Our data-centre customers run two power feeds in every rack and keep pulling the wrong cord. I want a detachable three-core C13 to C20 power cord, all in green so the feed is obvious, that takes power from a C19 outlet on the rack strip to a server's C14 inlet. Plan on 200,000 a year at a factory cost under $4. It has to carry 15 A at up to 250 V (North American rating) in exhaust air of 50 °C. It should reach 1.6 m, with no more than 2.1 m of cord to stow, and weigh under 400 g.

The inlet is a recess of 24.25 x 16.3 mm for the standard 23 x 15.8 nose, at least 18 long. Its pins are 2 x 4, 14 apart, with earth 4 off their line and 3 longer; keep their way clear to 17 behind the nose's face. The outlet has a 28 x 20 boss and takes blades 6 x 2, 13 apart, with earth 8 off. That 6 comes from our own table, so check it against the IEC 60320 sheet before we cut tools. Earth must make at least 2 mm early at both ends. Plugs sit close together, so neither end may exceed 36 x 27 mm across or stand more than 65 mm out of its socket. I also need a flat spot for an 8 x 15 mm label at the strip end.

Technicians swap these by hand, without tools. The server end should need 10 to 50 N to pull out. Each end must hold a 133 N pull on the cord for a minute, and no finger may reach live metal. We're a cord-set moulder with a small press shop: our dies cut and bend strip but can't coin it. Each line has two people, so no fiddly fitting.

**Design reasoning**

**What the brief comes down to**

Four cases size the cord: 15 A in 50 °C air, a 133 N pull on the jacket, a pull-out force of 10 to 50 N at the server, and melt pressure while the ends are moulded. The mating faces are fixed by the sockets. The cost and the two-person line rule out anything that needs adjusting.

**Decisions**

1. **Cord: bought SJT 14/3, 9.3 mm across, 1.83 m long.** Its 2.08 mm² conductors have about 10 mΩ/m at 70 °C, so the loss is 2 x 0.010 x 15² = 4.5 W/m. At 8 W/m²K from 0.029 m² of jacket per metre, that is a rise of 19 K, to 69 °C at the jacket of a straight run. The conductors, rated for 75 °C, run a few degrees hotter, and those in a coil of slack hotter still. 16 AWG (1.31 mm²) would rise 31 K and pass 75 °C. 12 AWG adds 3.7 mm² x 1830 mm of copper, or 60 g, which takes a 335 g cord to 395 g before its thicker insulation.

2. **Moulded-on ends, not screwed ones.** Screwed connectors need three terminals and a cord clamp tightened by hand at each end, which neither $4 nor two people allow. Here PVC fuses to the jacket and takes the pull. At the C13, about 20 mm of jacket is bonded once the tail's slots are deducted: 133 / (π x 9.3 x 20) = 0.23 MPa of shear. The C20 has 5 mm more.

3. **Friction holds the C13; there is no latch.** The whole cord weighs 3.3 N. Three contacts have six leaves, each pressing with about 13 N (an estimate to be tested). They hold 6 x 13 x 0.13 = 10 N on oily pins with a friction of 0.13, and 6 x 13 x 0.6 = 47 N at a friction of 0.6. With 10 N a leaf, the oily pins would hold only 8 N. A latch would add pieces and a release to find in the dark.

4. **Contacts: phosphor bronze strip, 0.6 mm, tinned.** The leaves stand 0.95 mm apart, so a 2 mm pin opens each by 0.52 mm; a gap of 1.2 mm would give only about 10 N. Their lips open to 2.47 mm, wider than the housing's 2.4 mm windows, or an off-centre pin could butt against them. At the leaf's root the stress is 13 N x 7.5 mm / 0.252 mm³ = 390 MPa, which hard phosphor bronze bears, as it yields near 500 MPa. Beryllium copper has more in hand, but costs too much here. Spring and crimp are one piece, so there is no extra joint.

5. **A rigid box round the contacts.** PVC moulded straight onto them would flood the leaves. The housing and its pressed-in cover, both glass-filled PBT, keep three pockets free. A way of 2.4 x 5 mm behind each slot is clear to 17 mm. The nose can sit 0.25 mm off centre in height; the way gives the pin 0.5 mm, which leaves 0.25 mm for moulding and pin scatter.

6. **Pocket walls sized by the melt.** The outer walls are 1.45 mm thick at the pocket's floor, thin to 1.36 mm under the cover and stand 4.5 mm free between the two. As a clamped strip, each sees up to 4.5² / (2 x 1.36²) = 5.5 MPa per MPa of melt. Glass-filled PBT breaks near 200 MPa in bending, or 36 MPa of melt, and sooner when hot. Soft PVC should need 10 to 30 MPa, so the outer skin must be a soft grade. Beside the contacts' lips the wall is only 0.9 to 1 mm thick, for a length of 1.5 mm; that part must be worked out before the tool is cut.

7. **C20: one rigid shroud that also carries the blades.** The rim is 32.4 x 24.4 mm with 1.5 mm walls. Soft PVC is over a hundred times less stiff than glass-filled PBT, so equal stiffness would take walls about 7 mm thick (1.5 x the cube root of 100) and a rim over 35 mm high, against 27 allowed. A separate blade carrier would be one more piece to fit and fasten. Moulding the shroud round the blades saves both. Its 19.5 mm recess covers the 18.5 mm earth blade and the 15.5 mm line and neutral blades.

8. **Blades: 2 mm brass, nickel plated.** A 2 mm hole in each fills with the shroud's plastic and takes push and pull. The tips are ground to a lead-in, as the dies can't coin one.

9. **Two shots of PVC at each end.** A single shot would make a lump of up to 29 x 21 mm that sinks as it cools, and its flow could push the cores to the surface. A semi-rigid first shot fixes the cores and takes up bulk. The soft second shot makes the skin, grip and tail.

10. **Slotted tails.** Four staggered rows of quarter slots let a short tail bend in steps. The C20 then stands 54 mm out of its outlet. A plain cone would have to be longer to bend as easily, and the limit leaves only 34 mm behind the grip.

11. **Grips.** The C13 narrows in a ribbed hollow for the thumb. The C20 grip is a ribbed block with a label panel of 9.5 x 17 mm on top and underneath.

**Making the pieces**

- Contacts and blades: progressive dies, which suit 600,000 of each a year. One strip thickness per piece; the contact's bends have inner radii of two thicknesses. The contact is tinned; the blades are nickel plated.
- Housing and cover: injection moulded, with 0.6° of draft and pockets open along the pull.
- Shroud: injection moulded round the blades, with slides for the collar's ridges and ports.
- Inner moulds and overmoulds: insert moulded, with 1° of draft on the grips. Each first-shot gate stump is buried in the next shot.
- Bought: the cord, on reels.

**Assembly**

1. Cut the cord, unjacket and strip both ends.
2. Crimp on the three contacts.
3. Lay them in the housing and press in the cover. There are no screws.
4. Mould the shroud round the blades and weld the other conductor ends to their tags.
5. Mould the inner shot at each end, then the outer shot.
6. Gauge both faces; test continuity, polarity and insulation.

**Check against the brief**

- 15 A, 250 V, 50 °C air: not shown. The jacket is estimated at 69 °C when straight; the coiled cord must be worked out, and a higher-rated one bought if it passes 75 °C; to be tested, contacts included. Under IEC ratings a C13 is only a 10 A connector, so this rating is for North America.
- Reach and stowage: met, 1.83 m.
- Mass: met, about 335 g.
- Size across: met, 32.4 x 24.4 mm at the C20 and 26.4 x 20.2 mm at the C13.
- Standing out: met, about 54 mm at the C20 and 42 mm at the C13.
- Inlet fit: met, with a nose 23 x 15.8 x 18.5 mm.
- Outlet fit: met for the sizes given; the recess clears the boss by 0.5 mm a side. The 6 mm blade width is still to be checked against the IEC sheet.
- Earth first: met, by 3 mm at the C20; at the C13 the inlet's longer pin does it, as all three contacts lie equally deep.
- Pull-out of 10 to 50 N: not shown. 10 to 47 N worked out, for frictions of 0.13 to 0.6; to be tested. Both ends lie close to the limits, and pins with less friction than 0.13 fall below 10 N, so pull tests on oiled and dry pins must confirm the leaves' gap before the contact's die is cut. Staying within 10 to 50 N takes 12.8 to 13.9 N a leaf, a band of 0.09 mm in the gap, which bent strip that relaxes in the heat won't keep. The leaves must become softer and open further, unless real pins vary less in friction.
- 133 N on the cord: to be tested.
- Live metal: met. The C13 contacts lie over 5 mm behind the face, whose slots are 3 mm wide, and the shroud covers the blades as they enter the outlet.
- Label: met, 9.5 x 17 mm.
- Swap without tools: met; only friction holds either end.
- Green: met. The cord, both overmoulds and the shroud are green, the shroud in a slightly different shade; the grey inner moulds are buried.
- No fiddly fitting: three contacts to lay in and one cover to press on; to be tested on the line.
- Cost: not costed; to be priced against the $4 before tools are ordered. Moulded ends, stamped strip, phosphor bronze and the one-piece shroud serve it.

Trade-offs, and further points still open:

- A small spot at each leaf's root blend may yield at the first insertion. Any set takes the hold on oily pins below 10 N, so it must be worked out and the blend enlarged to prevent it.
- The pocket walls rule out a stiffer outer PVC, which I expect to need about 50 MPa to fill the tail. The first mouldings should be cut open to confirm the walls.

design.py (build123d, millimetres) builds the pieces and their assembly, and ends with product, the parts list, where each made piece names the folder of its shop programs. Its other words: bodies: what moves as one, the first standing still; joins: how the copies of a body hold; cables: drawn only; order: each copy with the way it comes from, and how far; stands: false if it is held, hung or bolted down; mounted: what a wall, door or bench holds; set: formed after fitting; yearly: how many are made in a year; spec: the ratings, loads, sizes and flows of such a product; tools: tool points with their payload.

FILE: design.py
"""IEC 60320 C13 to C20 power cord, 15 A, 1830 long. Each end is built along +x from its mating face."""

from functools import cache
from math import cos, radians, sin, tan

from build123d import *


DRAFT = 1  # PVC mouldings, from their parting at z = 0
FINE_DRAFT = 0.6  # rigid mouldings and the C13 nose
EDGE_R, GRIP_EDGE_R = 0.5, 0.8

# Cord SJT 14/3
CORD_D = 9.3
CORE_D = 3.4
WIRE_D = 1.65  # 41 strands, 2.08 mm2, drawn solid
CORE_CIRCLE = 1.9  # radius on which the cores lie, pressed together
LAY = {"line": 120, "neutral": -120, "earth": 0}  # degrees from the earth core
BARE = 1.2  # between a terminal and its core's insulation
CORE_LEAD, CORE_BEND = 2.7, 5  # the cores' bends between terminal and jacket
STUB, HELD = 1, 10  # cord behind each tail: solid with its end, and gripped by the mould

# C13 face, IEC 60320 sheet C13; earth is down
NOSE_W, NOSE_H, NOSE_L = 23, 15.8, 18.5
NOSE_BEVEL, NOSE_R, BEVEL_R = 5, 3, 2
C13_POLES = {"line": (7, 2), "neutral": (-7, 2), "earth": (0, -2)}
SLOT_W, SLOT_H = 3, 5.1
WAY_W, WAY_H, WAY_DEPTH = 2.4, 5, 17  # free behind each slot for a 2 x 4 pin of an IEC 60320 C14 inlet
FUNNEL = (SLOT_W - WAY_W) / 2  # leads from each slot into the housing's window

# C13 grip, in rows: x, half width, top, bottom, upper and lower corner radius
C13_GRIP = [(NOSE_L, 13.2, 10.1, -10.1, 3.6, 3), (24, 12.5, 9.5, -9.6, 4, 2.8), (29.5, 11.3, 8.2, -9.1, 4.6, 2.5), (35, 10, 6.6, -8.7, 5, 2.2)]
C13_COLLAR = [C13_GRIP[-1], (36, 10, 6.7, -8.6, 5, 2.3), (37, 10.3, 7.3, -8.4, 5, 2.6), (38, 10.8, 8.1, -8.2, 4.8, 3),
              (39.3, 10.9, 8.5, -8, 4.4, 3.4), (40.8, 10.6, 8.4, -7.8, 4.2, 3.6)]
C13_RIBS, C13_RIB_AT, C13_RIB_STEP = 5, Vector(29, 0, 8.3), Vector(1.4, 0, -0.4)  # down the thumb hollow
C13_RIB_D, C13_RIB_L = 0.8, 11
C13_END, C13_TAIL_D = 60, (14.4, 14)  # at its root and its tip

# Slotted tails
TAIL_SLOTS, TAIL_PITCH, TAIL_LAST = 4, 3.7, 4.2  # rows, their pitch, last row to the end
TAIL_SLOT_W, TAIL_WEB, TAIL_R = 1.6, 1.4, 1.2
CROWN = 0.4  # round end faces are coned for draft

# C13 contact; x = 0 at the front of its channel, z = 0 under it. A 2 mm pin opens each leaf by 0.52, and it presses back with 13 N
STRIP, BEND_R = 0.6, 1.2
CHANNEL_W, CHANNEL_H, CHANNEL_L = 3.7, 6.1, 4.5
LEAF_W, LEAF_ROOT, LEAF_L, LEAF_ANGLE = 4.2, 1.3, 6.5, 7.4  # the leaves stand 0.95 apart
ROOT_R = 1  # blends each leaf into the channel
LIP_L, LIP_ANGLE = 1.3, 36  # the lips open wider than the housing's window
NECK_H, NECK_L = 3.3, 2.6
RELIEF_H, RELIEF_L = 1.6, 1  # cut down to where the crimp's wings fold, to free them from the neck
CRIMP_H, CRIMP_L, CRIMP_R = 2.15, 4.4, 0.25  # squeezes the strands to 1.8 mm2
CONTACT_X, CONTACT_DROP = 14.5, 3.9  # channel behind the face and below the pin's axis; the lips lie over 5 deep
CRIMP_X = CHANNEL_L + NECK_L + RELIEF_L
CONTACT_END = CONTACT_X + CRIMP_X + CRIMP_L
CONTACT_AT = [Location((CONTACT_X, y, z - CONTACT_DROP)) for y, z in C13_POLES.values()]

# C13 housing and cover. The outer walls stand between a thick floor and the cover's lands, to bear the second shot
HOUSING_X, HOUSING_W, HOUSING_BEVEL = 3, 20.8, 4.6
HOUSING_TOP, HOUSING_BOTTOM = 5.3, -6.8
HOUSING_WALL, FRONT_WALL, REAR_WALL = 1.2, 2, 2.4
POCKET_W, POCKET_FLOOR = 3.9, 1.7  # its floor above the contact's underside
LIP_ROOM_W, LIP_ROOM_L = 4.8, 1.5
POCKET_X, POCKET_END = HOUSING_X + FRONT_WALL, CONTACT_X + CHANNEL_L
HOUSING_END = POCKET_END + REAR_WALL
REBATE = 0.6  # on each side of a tongue, in the rear half of the wall: the melt presses it shut
COVER_T, COVER_R, PAD_L = 0.9, 0.8, 1.5
PLAY = 0.1  # over and behind each contact's channel
CRUSH = 0.04  # the cover's lands and tongues are so much wider than their seats

# C13 inner mould, in rows as for the grip
WINDOW_L, WINDOW_W = 6, 1.4
C13_JACKET = 37.5  # where the jacket begins
C13_INNER = [(HOUSING_END - 0.2, 9.5, 5.4, -6.3, 1.5, 6.1), (23, 10.1, 5.4, -7.5, 2, 6), (29.5, 10.1, 4.5, -7.5, 2.5, 6),
             (C13_JACKET, 6.6, 5.8, -6.2, 5.3, 5.5), (40, 6, 5.9, -5.9, 5.6, 5.6), (42.5, 5.9, 5.9, -5.9, 5.6, 5.6)]

# C20 face, IEC 60320 C20; earth is up
RECESS_W, RECESS_H, RECESS_R, RECESS_DEPTH = 29, 21, 2.2, 19.5
C20_POLES = {"line": (6.5, -4), "neutral": (-6.5, -4), "earth": (0, 4)}
BLADE_W, BLADE_T = 6, 2  # the pins of a C20
BLADE_L, EARTH_L = 15.5, 18.5  # earth makes first
TIP_L, TIP_SIDE, TIP_BEVEL = 1.5, 1, 0.5
SHROUD_WALL, SHROUD_L = 1.5, 22.5
FLOOR = SHROUD_L - RECESS_DEPTH
MOUTH_DRAFT = RECESS_DEPTH * tan(radians(FINE_DRAFT))
KEY_HOLE = 2  # the shroud's floor runs through it
SHANK_L, TAG_L, TAG_W = 8, 7, 4  # the narrow tags leave room for the welding electrodes
WELD_L, WELD_W, WELD_H = 4, 2, 1  # the strands, compacted and resistance welded onto the tag
BLADE_END = RECESS_DEPTH + SHANK_L + TAG_L
BLADE_AT = {pole: Location((RECESS_DEPTH, y, z)) for pole, (y, z) in C20_POLES.items()}
COLLAR_W, COLLAR_H, COLLAR_L, COLLAR_R = 25, 16, 5, 2.5
RIDGE, RIDGE_W, RIDGE_T = 1, 18, 1.5  # they key the overmould
PORT_X, PORT_L, PORT_W, PORT_PITCH = 24.4, 2.4, 6, 11  # through the collar: both shots fuse there, and lock the grip on
COLLAR_END = SHROUD_L + COLLAR_L

# C20 grip and inner mould
C20_GRIP, C20_GRIP_END = (SHROUD_L, 14.6, 10.5, -10.5, 1.6, 1.6), 50.6
LABEL_X, LABEL_L, LABEL_W, LABEL_DEPTH = 29.3, 9.5, 17, 0.3
C20_RIBS, C20_RIB_X, C20_RIB_PITCH, C20_RIB_D = 4, 40, 2.1, 1.1
C20_BOSS_END, C20_BOSS_D = 56, (19, 18)
C20_END, C20_TAIL_D = 73.5, (16, 15.4)
KEY_X, KEY_W, KEY_L = 29.5, 3.2, {"line": 15, "neutral": 15, "earth": 10}
C20_JACKET = 46
C20_INNER = [(COLLAR_END, 11.6, 7.3, -7.3, 2, 2), (32, 11.6, 8.3, -7.3, 3, 2), (38, 10.8, 8.3, -7, 4, 3), (48, 9.4, 6.8, -6.8, 4.5, 4.5),
             (50.5, 6.6, 6.5, -6.5, 6, 6), (53, 6.4, 6.4, -6.4, 6, 6)]

# Gates of the pieces that are moulded over: x, y, z, width, depth, heading. The next shot buries their stumps
STUMP = 0.2
HOUSING_GATE = (HOUSING_END, C13_POLES["line"][0] / 2, 0, 1.5, 1.2, 0)  # between two notches
COVER_GATE = (HOUSING_END, 0, 0, 2, 1.2, 0)
C13_INNER_GATE = (C13_INNER[1][0] + 4, C13_INNER[1][1], 0, 2, 1.5, 90)
SHROUD_GATE = (COLLAR_END, 0, 0, 2.2, 2.2, 0)
C20_INNER_GATE = (COLLAR_END + 2.5, C20_INNER[0][1], 0, 2, 1.5, 90)

C13_YAW = 2
C13_AT = Location((-14, 61.8, -C13_GRIP[0][3]), (0, 0, C13_YAW))
C20_AT = Location((0, 0, RECESS_H / 2 + MOUTH_DRAFT + SHROUD_WALL))
C13_LEG = [((70, 64.4, 10), -1), ((275, 61.3, 10), -1)]  # places and headings of the cord
C20_LEG = [((375, -68, 14), 170), ((310, -40, 15), 155), ((195, -8.2, 12), 176), ((92, -1.3, 12), 176)]
COIL_AT, COIL_R, COIL_PITCH, COIL_EIGHTHS = (380, -21.5), 81.5, 10, 19  # takes up the rest of the 1830


def across(x):
    """The plane across an end at x; its axes are y and z."""
    return Plane.YZ.offset(x)


def both_sides(side):
    """An outline from the corners of its +y side, bottom first."""
    return [*side, *[(-y, z) for y, z in reversed(side)]]


def grip_section(x, half, top, bottom, upper_r, lower_r):
    """A rounded section whose sides lean in from the parting."""
    lean = tan(radians(DRAFT))
    with BuildSketch() as section:
        Polygon(*both_sides([(half + bottom * lean, bottom), (half, 0), (half - top * lean, top)]), align=None)
        fillet(section.vertices().group_by(Axis.Y)[-1], upper_r)
        fillet(section.vertices().group_by(Axis.Y)[0], lower_r)
    return across(x) * section.sketch.face()


def end_draft(x, way):
    """The wedge that drafts an end face at x, which looks along way (1 or -1)."""
    lean = way * 15 * tan(radians(DRAFT))
    with BuildPart() as wedge:
        with BuildSketch(Plane.XZ):
            Polygon(*[(x, 0), (x - lean, 15), (x + way * 5, 15), (x + way * 5, -15), (x - lean, -15)][::-way], align=None)
        extrude(amount=20, both=True)
    return wedge.part


def sleeve(start, end, diameters):
    """A tapered round body with a rounded far end."""
    root, tip = (d / 2 for d in diameters)
    with BuildPart() as body:
        with BuildSketch() as profile:
            Polygon((start, 0), (end + CROWN, 0), (end, tip), (start, root), align=None)
            fillet(profile.vertices().sort_by_distance((end, tip))[0], TAIL_R)
        revolve(axis=Axis.X)
    return body.part


def tail(start, end, diameters):
    """The bend relief, with quarter slots in staggered rows."""
    root = diameters[0] / 2
    with BuildPart() as relief:
        add(sleeve(start, end, diameters))
        for row in range(TAIL_SLOTS):
            for turn in (0, 180):
                with BuildSketch(Plane.XY.rotated((turn, 0, 0)).offset(TAIL_WEB / 2)):
                    with Locations((end - TAIL_LAST - row * TAIL_PITCH, (-1) ** row * (root + TAIL_WEB) / 2)):
                        Rectangle(TAIL_SLOT_W, root)
                extrude(amount=root, taper=-DRAFT, mode=Mode.SUBTRACT)
    return relief.part


def rib(diameter, length):
    """A round-ended grip rib along y."""
    with BuildPart() as bar:
        Cylinder(diameter / 2, length, rotation=(90, 0, 0))
        fillet(bar.edges().filter_by(GeomType.CIRCLE), 0.4 * diameter)
    return bar.part


def stump(x, y, z, width, depth, heading):
    """The room that a trimmed gate takes."""
    with BuildPart() as room:
        with Locations(Location((x, y, z), heading)):
            Box(2 * STUMP, width, depth)
    return room.part


def strand(path, diameter):
    with BuildPart() as swept:
        with BuildSketch(Plane(path @ 0, z_dir=path % 0)):
            Circle(diameter / 2)
        sweep(path=path)
    return swept.part


def u_section(top, inset=0, top_r=0):
    """The contact's round-bottomed outline up to top; inset by the strip, it is the room inside."""
    with BuildSketch() as section:
        with Locations((0, inset)):
            Rectangle(CHANNEL_W - 2 * inset, 2 * CHANNEL_H, align=(Align.CENTER, Align.MIN))
        fillet(section.vertices().group_by(Axis.Y)[0], BEND_R + STRIP - inset)
        Rectangle(2 * CHANNEL_W, 2 * top, mode=Mode.INTERSECT)
        if top_r:
            fillet(section.vertices().group_by(Axis.Y)[-1], top_r)
    return section.sketch


# The cord

def lay_offset(pole, twist):
    """Where a core lies in the cord, as (y, z); at twist 0 the earth core is down."""
    angle = radians(LAY[pole] + twist)
    return CORE_CIRCLE * sin(angle), -CORE_CIRCLE * cos(angle)


def core_path(start, jacket_x, lay, end):
    """A core's way from behind its terminal into the jacket, and straight on to the end of the tail."""
    with BuildLine() as path:
        FilletPolyline(start + (BARE, 0, 0), start + (BARE + CORE_LEAD, 0, 0), (jacket_x - CORE_LEAD, *lay), (end + STUB, *lay), radius=CORE_BEND)
    return path.wire()


def c13_path(pole):
    y, z = C13_POLES[pole]
    return core_path(Vector(CONTACT_END, y, z - CONTACT_DROP + CRIMP_H / 2), C13_JACKET, lay_offset(pole, 0), C13_END)


def weld_end(pole):
    return Vector(BLADE_END, *C20_POLES[pole]) + (0, 0, (BLADE_T + WELD_H) / 2)


def c20_path(pole):
    y, z = lay_offset(pole, 0)
    return core_path(weld_end(pole), C20_JACKET, (y, -z), C20_END)


def jacket(start, end):
    with BuildPart() as sheath:
        with BuildSketch(across(start)):
            Circle(CORD_D / 2)
        extrude(amount=end - start)
    return sheath.part


def cord_end(start, end, path):
    with BuildPart() as cord:  # jacket, filler and the three cores' insulation as one
        add(jacket(start, end + STUB))
        add([strand(path(pole), CORE_D) for pole in LAY])
        add([strand(path(pole), WIRE_D) for pole in LAY], mode=Mode.SUBTRACT)
    return cord.part


@cache
def make_c13_cord_end():
    return cord_end(C13_JACKET, C13_END, c13_path)


@cache
def make_c20_cord_end():
    return cord_end(C20_JACKET, C20_END, c20_path)


@cache
def make_c13_wire(pole):
    """Its stripped end is squeezed to the shape of the crimp."""
    y, z = C13_POLES[pole]
    with BuildPart() as wire:
        add(strand(c13_path(pole), WIRE_D))
        extrude(wire.faces().sort_by(Axis.X)[0], BARE)
        with BuildSketch(across(CONTACT_END)):
            with Locations((y, z - CONTACT_DROP)):
                add(u_section(CRIMP_H - STRIP, STRIP))
        extrude(amount=-CRIMP_L)
    return wire.part


@cache
def make_c20_wire(pole):
    """Its stripped end is a flat, solid pad on the blade's tag."""
    with BuildPart() as wire:
        add(strand(c20_path(pole), WIRE_D))
        extrude(wire.faces().sort_by(Axis.X)[0], BARE)
        with Locations(weld_end(pole)):
            Box(WELD_L, WELD_W, WELD_H, align=(Align.MAX, Align.CENTER, Align.CENTER))
    return wire.part


def cord_run():
    """Places and headings of the cord between its ends: down to the floor, round the coil, and back over it."""
    first, last = C13_AT * Location((C13_END + STUB, 0, 0)), C20_AT * Location((C20_END + STUB, 0, 0))
    coil = [(Vector(*COIL_AT, CORD_D / 2) + Vector(0, COIL_R - COIL_PITCH * k / 8).rotate(Axis.Z, -45 * k), -45 * k) for k in range(COIL_EIGHTHS)]
    return [(first.position, C13_YAW), *C13_LEG, *coil, *C20_LEG, (last.position, 180)]


def cable(diameter, finish, pole=None):
    """The jacket, or a pole's wire inside it; half a twist brings earth from below to above."""
    run, through = cord_run(), []
    for k, (place, heading) in enumerate(run):
        offset = Vector(0, *lay_offset(pole, 180 * k / (len(run) - 1))) if pole else Vector()
        through.append(["cord", Vector(place) + offset.rotate(Axis.Z, heading), Vector(1, 0, 0).rotate(Axis.Z, heading)])
    return {"d": diameter, "finish": finish, "through": through}


# The C13 end

@cache
def make_contact(wing_h=None):
    """As crimped; with wing_h, as it leaves the die, its wings standing so high."""
    y, under = (CHANNEL_W - STRIP) / 2, CHANNEL_H - LEAF_W
    throat = Vector(-LEAF_ROOT, y) + Vector(-LEAF_L, 0).rotate(Axis.Z, LEAF_ANGLE)
    lip = throat + Vector(-LIP_L, 0).rotate(Axis.Z, -LIP_ANGLE)
    with BuildPart() as contact:
        for x, length, height in ((-ROOT_R, ROOT_R, under), (0, CHANNEL_L, CHANNEL_H), (CHANNEL_L, NECK_L, NECK_H), (CRIMP_X - RELIEF_L, RELIEF_L, RELIEF_H)):
            with BuildSketch(across(x)):
                add(u_section(height))
                add(u_section(height, STRIP), mode=Mode.SUBTRACT)
            extrude(amount=length)
        with BuildSketch(Plane.XZ) as gap:  # under the leaves
            with Locations((0, under)):
                Rectangle(LEAF_L, LEAF_W, align=Align.MAX)
            fillet(gap.vertices().sort_by_distance((0, under))[0], ROOT_R)
        extrude(amount=CHANNEL_W, both=True, mode=Mode.SUBTRACT)
        with BuildSketch(Plane.XY.offset(CHANNEL_H)):  # spring leaves
            with BuildLine():
                FilletPolyline((0, y), (-LEAF_ROOT, y), throat, lip, radius=BEND_R + STRIP / 2)
            trace(line_width=STRIP)
            mirror(about=Plane.XZ)
        extrude(amount=LEAF_W, dir=(0, 0, -1))
        with BuildSketch(across(CRIMP_X)):  # the shut crimp without its seam and bell mouth
            add(u_section(wing_h) if wing_h else u_section(CRIMP_H, 0, CRIMP_R))
            add(u_section(wing_h or CRIMP_H - STRIP, STRIP), mode=Mode.SUBTRACT)
        extrude(amount=CRIMP_L)
    return contact.part


@cache
def housing_walls(top=HOUSING_TOP):
    """The housing's outside up to top, drafted from z = 0 and bevelled like the nose."""
    half, lean = HOUSING_W / 2, tan(radians(FINE_DRAFT))
    with BuildPart() as walls:
        with BuildSketch(across(HOUSING_X)):
            Polygon(*both_sides([(half + HOUSING_BOTTOM * lean, HOUSING_BOTTOM), (half, 0), (half - top * lean, top)]), align=None)
        extrude(amount=HOUSING_END - HOUSING_X)
        chamfer(walls.edges().group_by(Axis.Z)[0].filter_by(Axis.X), HOUSING_BEVEL)
        add(end_draft(HOUSING_END, 1), mode=Mode.SUBTRACT)
    return walls.part


@cache
def housing_block():
    """The housing without its pockets. The hollows beside its keel lead the second shot to the face."""
    half, under = HOUSING_W / 2, C13_POLES["line"][1] - CONTACT_DROP - HOUSING_WALL
    keel = POCKET_W / 2 + HOUSING_WALL
    with BuildPart() as block:
        add(housing_walls())
        with BuildSketch(Plane.XY.offset(under)):
            with Locations([(POCKET_END / 2, side * (keel + half / 2)) for side in (1, -1)]):
                Rectangle(POCKET_END, half)
        extrude(amount=HOUSING_BOTTOM, taper=-FINE_DRAFT, mode=Mode.SUBTRACT)
    return block.part


def posts(start, end, width, height):
    """A drafted block over each contact, from a height above its underside to the housing's top."""
    with BuildPart() as blocks:
        for y, z in C13_POLES.values():
            floor = z - CONTACT_DROP + height
            with BuildSketch(Plane.XY.offset(floor)):
                with Locations(((start + end) / 2, y)):
                    Rectangle(end - start, width)
            extrude(amount=HOUSING_TOP - floor, taper=-FINE_DRAFT)
    return blocks.part


def troughs(start, inset=0):
    """The bed of each contact, from start out through the rear wall; inset by the strip, the room inside its neck."""
    with BuildPart() as beds:
        with BuildSketch(across(start)):
            with Locations([(y, z - CONTACT_DROP) for y, z in C13_POLES.values()]):
                add(u_section(NECK_H, inset))
        extrude(amount=HOUSING_END + 1 - start)
    return beds.part


def notches(start, crush=0):
    """The rebated gap in the rear wall over each neck."""
    return (posts(start, HOUSING_END + 1, CHANNEL_W + crush, NECK_H)
            + posts(HOUSING_END - REAR_WALL / 2, HOUSING_END + 1, CHANNEL_W + 2 * REBATE, NECK_H))


def pockets(crush=0):
    """The room for the contacts, wider at their lips. The troughs' front ends take the pull of a pin."""
    with BuildPart() as room:
        add(posts(POCKET_X, POCKET_END, POCKET_W + crush, POCKET_FLOOR))
        add(posts(POCKET_X, POCKET_X + LIP_ROOM_L, LIP_ROOM_W, POCKET_FLOOR))
        add([troughs(CONTACT_X - ROOT_R / 2), notches(POCKET_END - 1, crush)])
    return room.part


def pin_ways(start, end):
    """The room for the inlet's pins: windows in the front wall, then shallow grooves in the pockets' floors and the cover's lands."""
    with BuildPart() as ways:
        with BuildSketch(across(start)):
            with Locations(*C13_POLES.values()):
                Rectangle(WAY_W, WAY_H)
        extrude(amount=end - start)
    return ways.part


def pin_slots(depth):
    """The slots in the face, the funnels, and the pins' ways as far as depth."""
    with BuildPart() as slots:
        for x, length, taper in ((0, HOUSING_X, 0), (HOUSING_X, FUNNEL, 45)):
            with BuildSketch(across(x)):
                with Locations(*C13_POLES.values()):
                    Rectangle(SLOT_W, SLOT_H)
            extrude(amount=length, taper=taper)
        add(pin_ways(HOUSING_X, depth))
    return slots.part


@cache
def make_c13_housing():
    with BuildPart() as housing:
        add(housing_block())
        add([pockets(), pin_slots(WAY_DEPTH)], mode=Mode.SUBTRACT)
    return housing.part


@cache
def cover_plate():
    with BuildPart() as plate:
        add(housing_walls(HOUSING_TOP + COVER_T))
        fillet(plate.edges().group_by(Axis.Z)[-1].filter_by(Axis.X), COVER_R)
        split(bisect_by=Plane.XY.offset(HOUSING_TOP))
    return plate.part


@cache
def make_c13_cover():
    land_z = C13_POLES["line"][1] - CONTACT_DROP + CHANNEL_H + PLAY
    with BuildPart() as cover:
        add(pockets(CRUSH))  # lands that shut the pockets and prop their walls
        split(bisect_by=Plane.XY.offset(land_z))
        add([troughs(POCKET_END + PLAY, STRIP), notches(POCKET_END + PLAY, CRUSH)])  # tongues that fill necks and notches, and keep the melt out
        add(posts(POCKET_END - PAD_L, POCKET_END + PLAY, CHANNEL_W - 2 * PLAY, CHANNEL_H + PLAY))  # pads that keep the contacts down
        add(housing_walls(), mode=Mode.INTERSECT)
        add(pin_ways(HOUSING_X, WAY_DEPTH), mode=Mode.SUBTRACT)
        add(cover_plate())
    return cover.part


def crimp_windows():
    """Left by the vanes that hold the crimps in the first shot; the second shot fills them."""
    with BuildPart() as windows:
        for y, z in C13_POLES.values():
            with BuildSketch(Plane.XY.offset(z - CONTACT_DROP + CRIMP_H / 2)):
                with Locations((CONTACT_END, y)):
                    Rectangle(WINDOW_L, WINDOW_W)
            extrude(amount=NOSE_H, taper=-DRAFT)
    return windows.part

@cache
def c13_inner_shape():
    with BuildPart() as shape:
        loft([grip_section(*row) for row in C13_INNER], ruled=True)
        add([end_draft(C13_INNER[-1][0], 1), crimp_windows()], mode=Mode.SUBTRACT)
    return shape.part

@cache
def c13_crimped():
    """The outside of the crimped end, as the first shot meets it."""
    with BuildPart() as insert:
        add([housing_block(), cover_plate(), stump(*HOUSING_GATE), stump(*COVER_GATE), jacket(C13_JACKET, C13_END + HELD)])
        add([make_contact().moved(place) for place in CONTACT_AT])
        add([make_c13_wire(pole) for pole in LAY])
        add([strand(c13_path(pole), CORE_D) for pole in LAY])
    return insert.part


def make_c13_inner_mould():
    with BuildPart() as mould:
        add(c13_inner_shape())
        add(c13_crimped(), mode=Mode.SUBTRACT)
    return mould.part


@cache
def c13_premoulded():
    return c13_crimped() + c13_inner_shape() + stump(*C13_INNER_GATE)


@cache
def c13_shape():
    """The C13 end's outside."""
    half, top, lean = NOSE_W / 2, NOSE_H / 2, tan(radians(FINE_DRAFT))
    side = [(half - NOSE_BEVEL, -top), (half - (top - NOSE_BEVEL) * lean, NOSE_BEVEL - top), (half, 0), (half - top * lean, top)]
    with BuildPart() as shape:
        loft([grip_section(*row) for row in C13_GRIP])
        loft([grip_section(*row) for row in C13_COLLAR])
        fillet(shape.faces().filter_by(Axis.X).edges(), GRIP_EDGE_R)
        add([end_draft(NOSE_L, -1), end_draft(C13_COLLAR[-1][0], 1)], mode=Mode.SUBTRACT)
        with BuildSketch(across(0)) as nose:
            Polygon(*both_sides(side), align=None)
            fillet(nose.vertices().group_by(Axis.Y)[-1], NOSE_R)
            fillet(nose.vertices().filter_by(lambda v: v.Y < 0), BEVEL_R)
        extrude(amount=NOSE_L + 1)
        fillet(shape.faces().sort_by(Axis.X)[0].edges(), EDGE_R)
        add(tail(C13_COLLAR[-2][0], C13_END, C13_TAIL_D))
        with Locations([C13_RIB_AT + C13_RIB_STEP * k for k in range(C13_RIBS)]):
            add(rib(C13_RIB_D, C13_RIB_L))
    return shape.part


def make_c13_overmould():
    with BuildPart() as mould:
        add(c13_shape())
        add([c13_premoulded(), pin_slots(HOUSING_X + 1)], mode=Mode.SUBTRACT)
    return mould.part


# The C20 end

def blade_outline(length):
    """x = 0 at the floor of the recess."""
    half, tag = BLADE_W / 2, TAG_W / 2
    side = [(-length, half - TIP_SIDE), (TIP_L - length, half), (SHANK_L, half), (SHANK_L + half - tag, tag), (SHANK_L + TAG_L, tag)]
    return [*[(x, -y) for x, y in side], *reversed(side)]


@cache
def make_blade(length=BLADE_L):
    with BuildPart() as blade:
        with BuildSketch():
            Polygon(*blade_outline(length), align=None)
            with Locations((FLOOR / 2, 0)):
                Circle(KEY_HOLE / 2, mode=Mode.SUBTRACT)
        extrude(amount=BLADE_T / 2, both=True)
        with BuildSketch(Plane.XZ):
            Polygon((-length, BLADE_T / 2 - TIP_BEVEL), (TIP_L - length, BLADE_T / 2), (-length, BLADE_T / 2), align=None)
            mirror(about=Plane.XZ)
        extrude(amount=BLADE_W, both=True, mode=Mode.SUBTRACT)
    return blade.part


def make_earth_blade():
    return make_blade(EARTH_L)


def blades():
    return [make_blade(EARTH_L if pole == "earth" else BLADE_L).moved(place) for pole, place in BLADE_AT.items()]


def recess(wall=0, depth=RECESS_DEPTH):
    """The drafted recess, or what lies within a wall round it."""
    grow = 2 * (MOUTH_DRAFT + wall)
    with BuildPart() as room:
        with BuildSketch(across(0)):
            RectangleRounded(RECESS_W + grow, RECESS_H + grow, RECESS_R + wall)
        extrude(amount=depth, taper=FINE_DRAFT)
    return room.part


def collar_block():
    with BuildPart() as block:
        with BuildSketch(across(SHROUD_L)):
            RectangleRounded(COLLAR_W, COLLAR_H, COLLAR_R)
        extrude(amount=COLLAR_L, taper=FINE_DRAFT)
    return block.part


def collar_wells():
    """One round each blade's tail, with barriers between them."""
    with BuildPart() as wells:
        with BuildSketch(across(COLLAR_END)):
            RectangleRounded(COLLAR_W - 2 * SHROUD_WALL, COLLAR_H - 2 * SHROUD_WALL, COLLAR_R - SHROUD_WALL)
            Rectangle(COLLAR_W, SHROUD_WALL, mode=Mode.SUBTRACT)
            Rectangle(SHROUD_WALL, COLLAR_H, align=(Align.CENTER, Align.MAX), mode=Mode.SUBTRACT)
        extrude(amount=-COLLAR_L, taper=FINE_DRAFT)
    return wells.part


def collar_ports():
    """Two through the top of the collar and two through its bottom."""
    with BuildPart() as ports:
        with BuildSketch(Plane.XY.offset(COLLAR_H / 2)):
            with Locations((PORT_X, 0)), GridLocations(0, PORT_PITCH, 1, 2):
                Rectangle(PORT_L, PORT_W)
        extrude(amount=-1.5 * SHROUD_WALL, taper=DRAFT)
        mirror(about=Plane.XY)
    return ports.part


@cache
def shroud_shape():
    with BuildPart() as shroud:
        add(recess(SHROUD_WALL, SHROUD_L))
        add(recess(), mode=Mode.SUBTRACT)
        ends = shroud.faces().filter_by(Axis.X).sort_by(Axis.X)
        fillet(ends[0].edges() + ends[-1].edges(), EDGE_R)
        add(collar_block())
        with Locations((COLLAR_END - RIDGE_T / 2, 0, 0)):
            Box(RIDGE_T, RIDGE_W, COLLAR_H + 2 * RIDGE)
        add([collar_wells(), collar_ports()], mode=Mode.SUBTRACT)
    return shroud.part


@cache
def make_c20_shroud():
    with BuildPart() as shroud:
        add(shroud_shape())
        add(blades(), mode=Mode.SUBTRACT)
    return shroud.part


@cache
def c20_inner_shape():
    with BuildPart() as shape:
        loft([grip_section(*row) for row in C20_INNER], ruled=True)
        add(end_draft(C20_INNER[-1][0], 1), mode=Mode.SUBTRACT)
        add(collar_block())  # it fills the collar's wells and ports
        for pole, (y, z) in C20_POLES.items():  # pockets opposite each weld, which key the second shot
            with BuildSketch(Plane.XY.offset(-z / 2)):
                with Locations((KEY_X, y)):
                    Rectangle(KEY_L[pole], KEY_W, align=(Align.MIN, Align.CENTER))
            extrude(amount=-2 * z, taper=-DRAFT, mode=Mode.SUBTRACT)
    return shape.part


@cache
def c20_welded():
    """The outside of the welded end, as the first shot meets it."""
    with BuildPart() as insert:
        add([shroud_shape(), stump(*SHROUD_GATE), jacket(C20_JACKET, C20_END + HELD), *blades()])
        add([make_c20_wire(pole) for pole in LAY])
        add([strand(c20_path(pole), CORE_D) for pole in LAY])
    return insert.part


def make_c20_inner_mould():
    with BuildPart() as mould:
        add(c20_inner_shape())
        add(c20_welded(), mode=Mode.SUBTRACT)
    return mould.part


@cache
def c20_premoulded():
    return c20_welded() + c20_inner_shape() + stump(*C20_INNER_GATE)


@cache
def c20_shape():
    """The outside of the C20 end behind its shroud."""
    with BuildPart() as shape:
        extrude(grip_section(*C20_GRIP), C20_GRIP_END - SHROUD_L, dir=(1, 0, 0))
        fillet(shape.faces().sort_by(Axis.X)[-1].edges(), GRIP_EDGE_R)
        add(end_draft(C20_GRIP_END, 1), mode=Mode.SUBTRACT)
        add(sleeve(C20_GRIP_END - GRIP_EDGE_R, C20_BOSS_END, C20_BOSS_D))
        add(tail(C20_GRIP_END, C20_END, C20_TAIL_D))
        for z in C20_GRIP[2:4]:  # the underside is like the top
            with Locations((LABEL_X, 0, z)):
                Box(LABEL_L, LABEL_W, 2 * LABEL_DEPTH, mode=Mode.SUBTRACT)
            with Locations((C20_RIB_X, 0, z)), GridLocations(C20_RIB_PITCH, 0, C20_RIBS, 1):
                add(rib(C20_RIB_D, LABEL_W))
    return shape.part


def make_c20_overmould():
    with BuildPart() as mould:
        add(c20_shape())
        add(c20_premoulded(), mode=Mode.SUBTRACT)
    return mould.part


if __name__ == "__main__":
    assembly = Compound(children=[
        C13_AT * make_c13_cord_end(),  # C13 cord end-1
        C13_AT * make_c13_wire("line"),  # C13 line wire-1
        C13_AT * make_c13_wire("neutral"),  # C13 neutral wire-1
        C13_AT * make_c13_wire("earth"),  # C13 earth wire-1
        C13_AT * make_c13_housing(),  # C13 housing-1
        *[C13_AT * place * make_contact() for place in CONTACT_AT],  # Contact
        C13_AT * make_c13_cover(),  # C13 cover-1
        C13_AT * make_c13_inner_mould(),  # C13 inner mould-1
        C13_AT * make_c13_overmould(),  # C13 overmould-1
        C20_AT * make_c20_cord_end(),  # C20 cord end-1
        C20_AT * make_c20_wire("line"),  # C20 line wire-1
        C20_AT * make_c20_wire("neutral"),  # C20 neutral wire-1
        C20_AT * make_c20_wire("earth"),  # C20 earth wire-1
        *[C20_AT * BLADE_AT[pole] * make_blade() for pole in ("line", "neutral")],  # Blade
        C20_AT * BLADE_AT["earth"] * make_earth_blade(),  # Earth blade-1
        C20_AT * make_c20_shroud(),  # C20 shroud-1
        C20_AT * make_c20_inner_mould(),  # C20 inner mould-1
        C20_AT * make_c20_overmould(),  # C20 overmould-1
    ])

CORD = "mains cord SJT 14/3 AWG, 300 V 15 A, 75 C"
GREEN = "#6ac42c plastic"
ENDS = ("C13", "C20")
WIRES = [f"{end} {pole} wire-1" for end in ENDS for pole in LAY]
CONTACTS = ["Contact-1", "Contact-2", "Contact-3"]
BLADES = ["Blade-1", "Blade-2", "Earth blade-1"]

product = {
    "name": "C13 to C20 power cord",
    "yearly": 200000,
    "pieces": {
        # The cord ends, the wires and the cables are one unbroken bought length
        **{f"{end} cord end": {"bought": CORD, "material": "PVC", "finish": GREEN} for end in ENDS},
        **{f"{end} {pole} wire": {"bought": CORD, "material": "copper", "finish": "copper"} for end in ENDS for pole in LAY},
        "Contact": {"folder": "contact", "material": "phosphor bronze", "finish": "tin", "set": True},
        "C13 housing": {"folder": "c13_housing", "material": "PBT-GF30 V0", "finish": "dark green plastic"},
        "C13 cover": {"folder": "c13_cover", "material": "PBT-GF30 V0", "finish": "dark green plastic"},
        "C13 inner mould": {"folder": "c13_inner_mould", "material": "PVC", "finish": "light grey plastic"},
        "C13 overmould": {"folder": "c13_overmould", "material": "PVC", "finish": GREEN},
        "Blade": {"folder": "blade", "material": "brass C260", "finish": "nickel"},
        "Earth blade": {"folder": "earth_blade", "material": "brass C260", "finish": "nickel"},
        "C20 shroud": {"folder": "c20_shroud", "material": "PBT-GF30 V0", "finish": "#44c034 plastic"},
        "C20 inner mould": {"folder": "c20_inner_mould", "material": "PVC", "finish": "light grey plastic"},
        "C20 overmould": {"folder": "c20_overmould", "material": "PVC", "finish": GREEN},
    },
    "stands": False, "mounted": ["C13 overmould-1", "C20 shroud-1"],  # not fixed: it hangs in an inlet and an outlet by their contacts' grip
    "bodies": {"cord": []},
    "cables": [cable(CORD_D, GREEN), *[cable(WIRE_D, "copper", pole) for pole in LAY]],  # the cores are insulated and twisted all along
    "joins": [
        ["C13 cover-1", "C13 housing-1", "press"],
        *[[contact, wire, "crimp"] for contact, wire in zip(CONTACTS, WIRES[:3])],
        *[[blade, wire, "weld"] for blade, wire in zip(BLADES, WIRES[3:])],  # resistance welded, through the nickel
        *[["C20 shroud-1", blade, "overmould"] for blade in BLADES],
        *[["C13 inner mould-1", insert, "overmould"] for insert in ("C13 cord end-1", "C13 housing-1", "C13 cover-1", *CONTACTS, *WIRES[:3])],
        *[["C20 inner mould-1", insert, "overmould"] for insert in ("C20 cord end-1", "C20 shroud-1", *BLADES, *WIRES[3:])],
        *[["C13 overmould-1", insert, "overmould"] for insert in ("C13 cord end-1", "C13 inner mould-1", "C13 housing-1", "C13 cover-1", *CONTACTS, *WIRES[:3])],
        *[["C20 overmould-1", insert, "overmould"] for insert in ("C20 cord end-1", "C20 inner mould-1", "C20 shroud-1")],
    ],
    "order": [
        {"put": ["C13 cord end-1", "C20 cord end-1", *WIRES]},
        {"put": CONTACTS, "from": [0, 0, -1], "travel": 15},
        {"put": ["C13 housing-1"], "from": [0, 0, -1], "travel": 15},
        {"put": ["C13 cover-1"], "from": [0, 0, 1], "travel": 15},
        # The shroud, inner moulds and overmoulds aren't slid on: each is shot in place round what is there
        {"group": "C20 insert", "steps": [{"put": BLADES}, {"put": ["C20 shroud-1"], "from": [1, 0, 0], "travel": 70}]},
        {"put": ["@C20 insert"], "from": [-1, 0, 0], "travel": 15},
        {"put": ["C13 inner mould-1"], "from": [1, 0, 0], "travel": 70},
        {"put": ["C20 inner mould-1"], "from": [1, 0, 0], "travel": 70},
        {"put": ["C13 overmould-1"], "from": [1, 0, 0], "travel": 70},
        {"put": ["C20 overmould-1"], "from": [1, 0, 0], "travel": 70},
    ],
    "spec": {
        "volts": 250, "watts": 3750,  # passed on to the load
        "grams": 335,  # with the cord between the ends, about 240, which is drawn without mass
        "mates": [["C13 overmould-1", "C13"], ["C20 shroud-1", "C20"]],
        "swap": {"pull": [1, 0, 0], "grip": "C13 overmould-1", "tools": False},  # no latch; the C20 is pulled by its grip likewise
        "amps": {copy: 15 for copy in CONTACTS + BLADES},  # earth is sized alike, but carries only fault current
        "live": {"Contact-1": 250, "Contact-2": 250},  # the blades are live too, but only while the outlet covers them
        "loads": [{"on": f"{end} cord end-1", "newtons": 133, "way": [1, 0, 0]} for end in ENDS],  # anchorage
    },
}
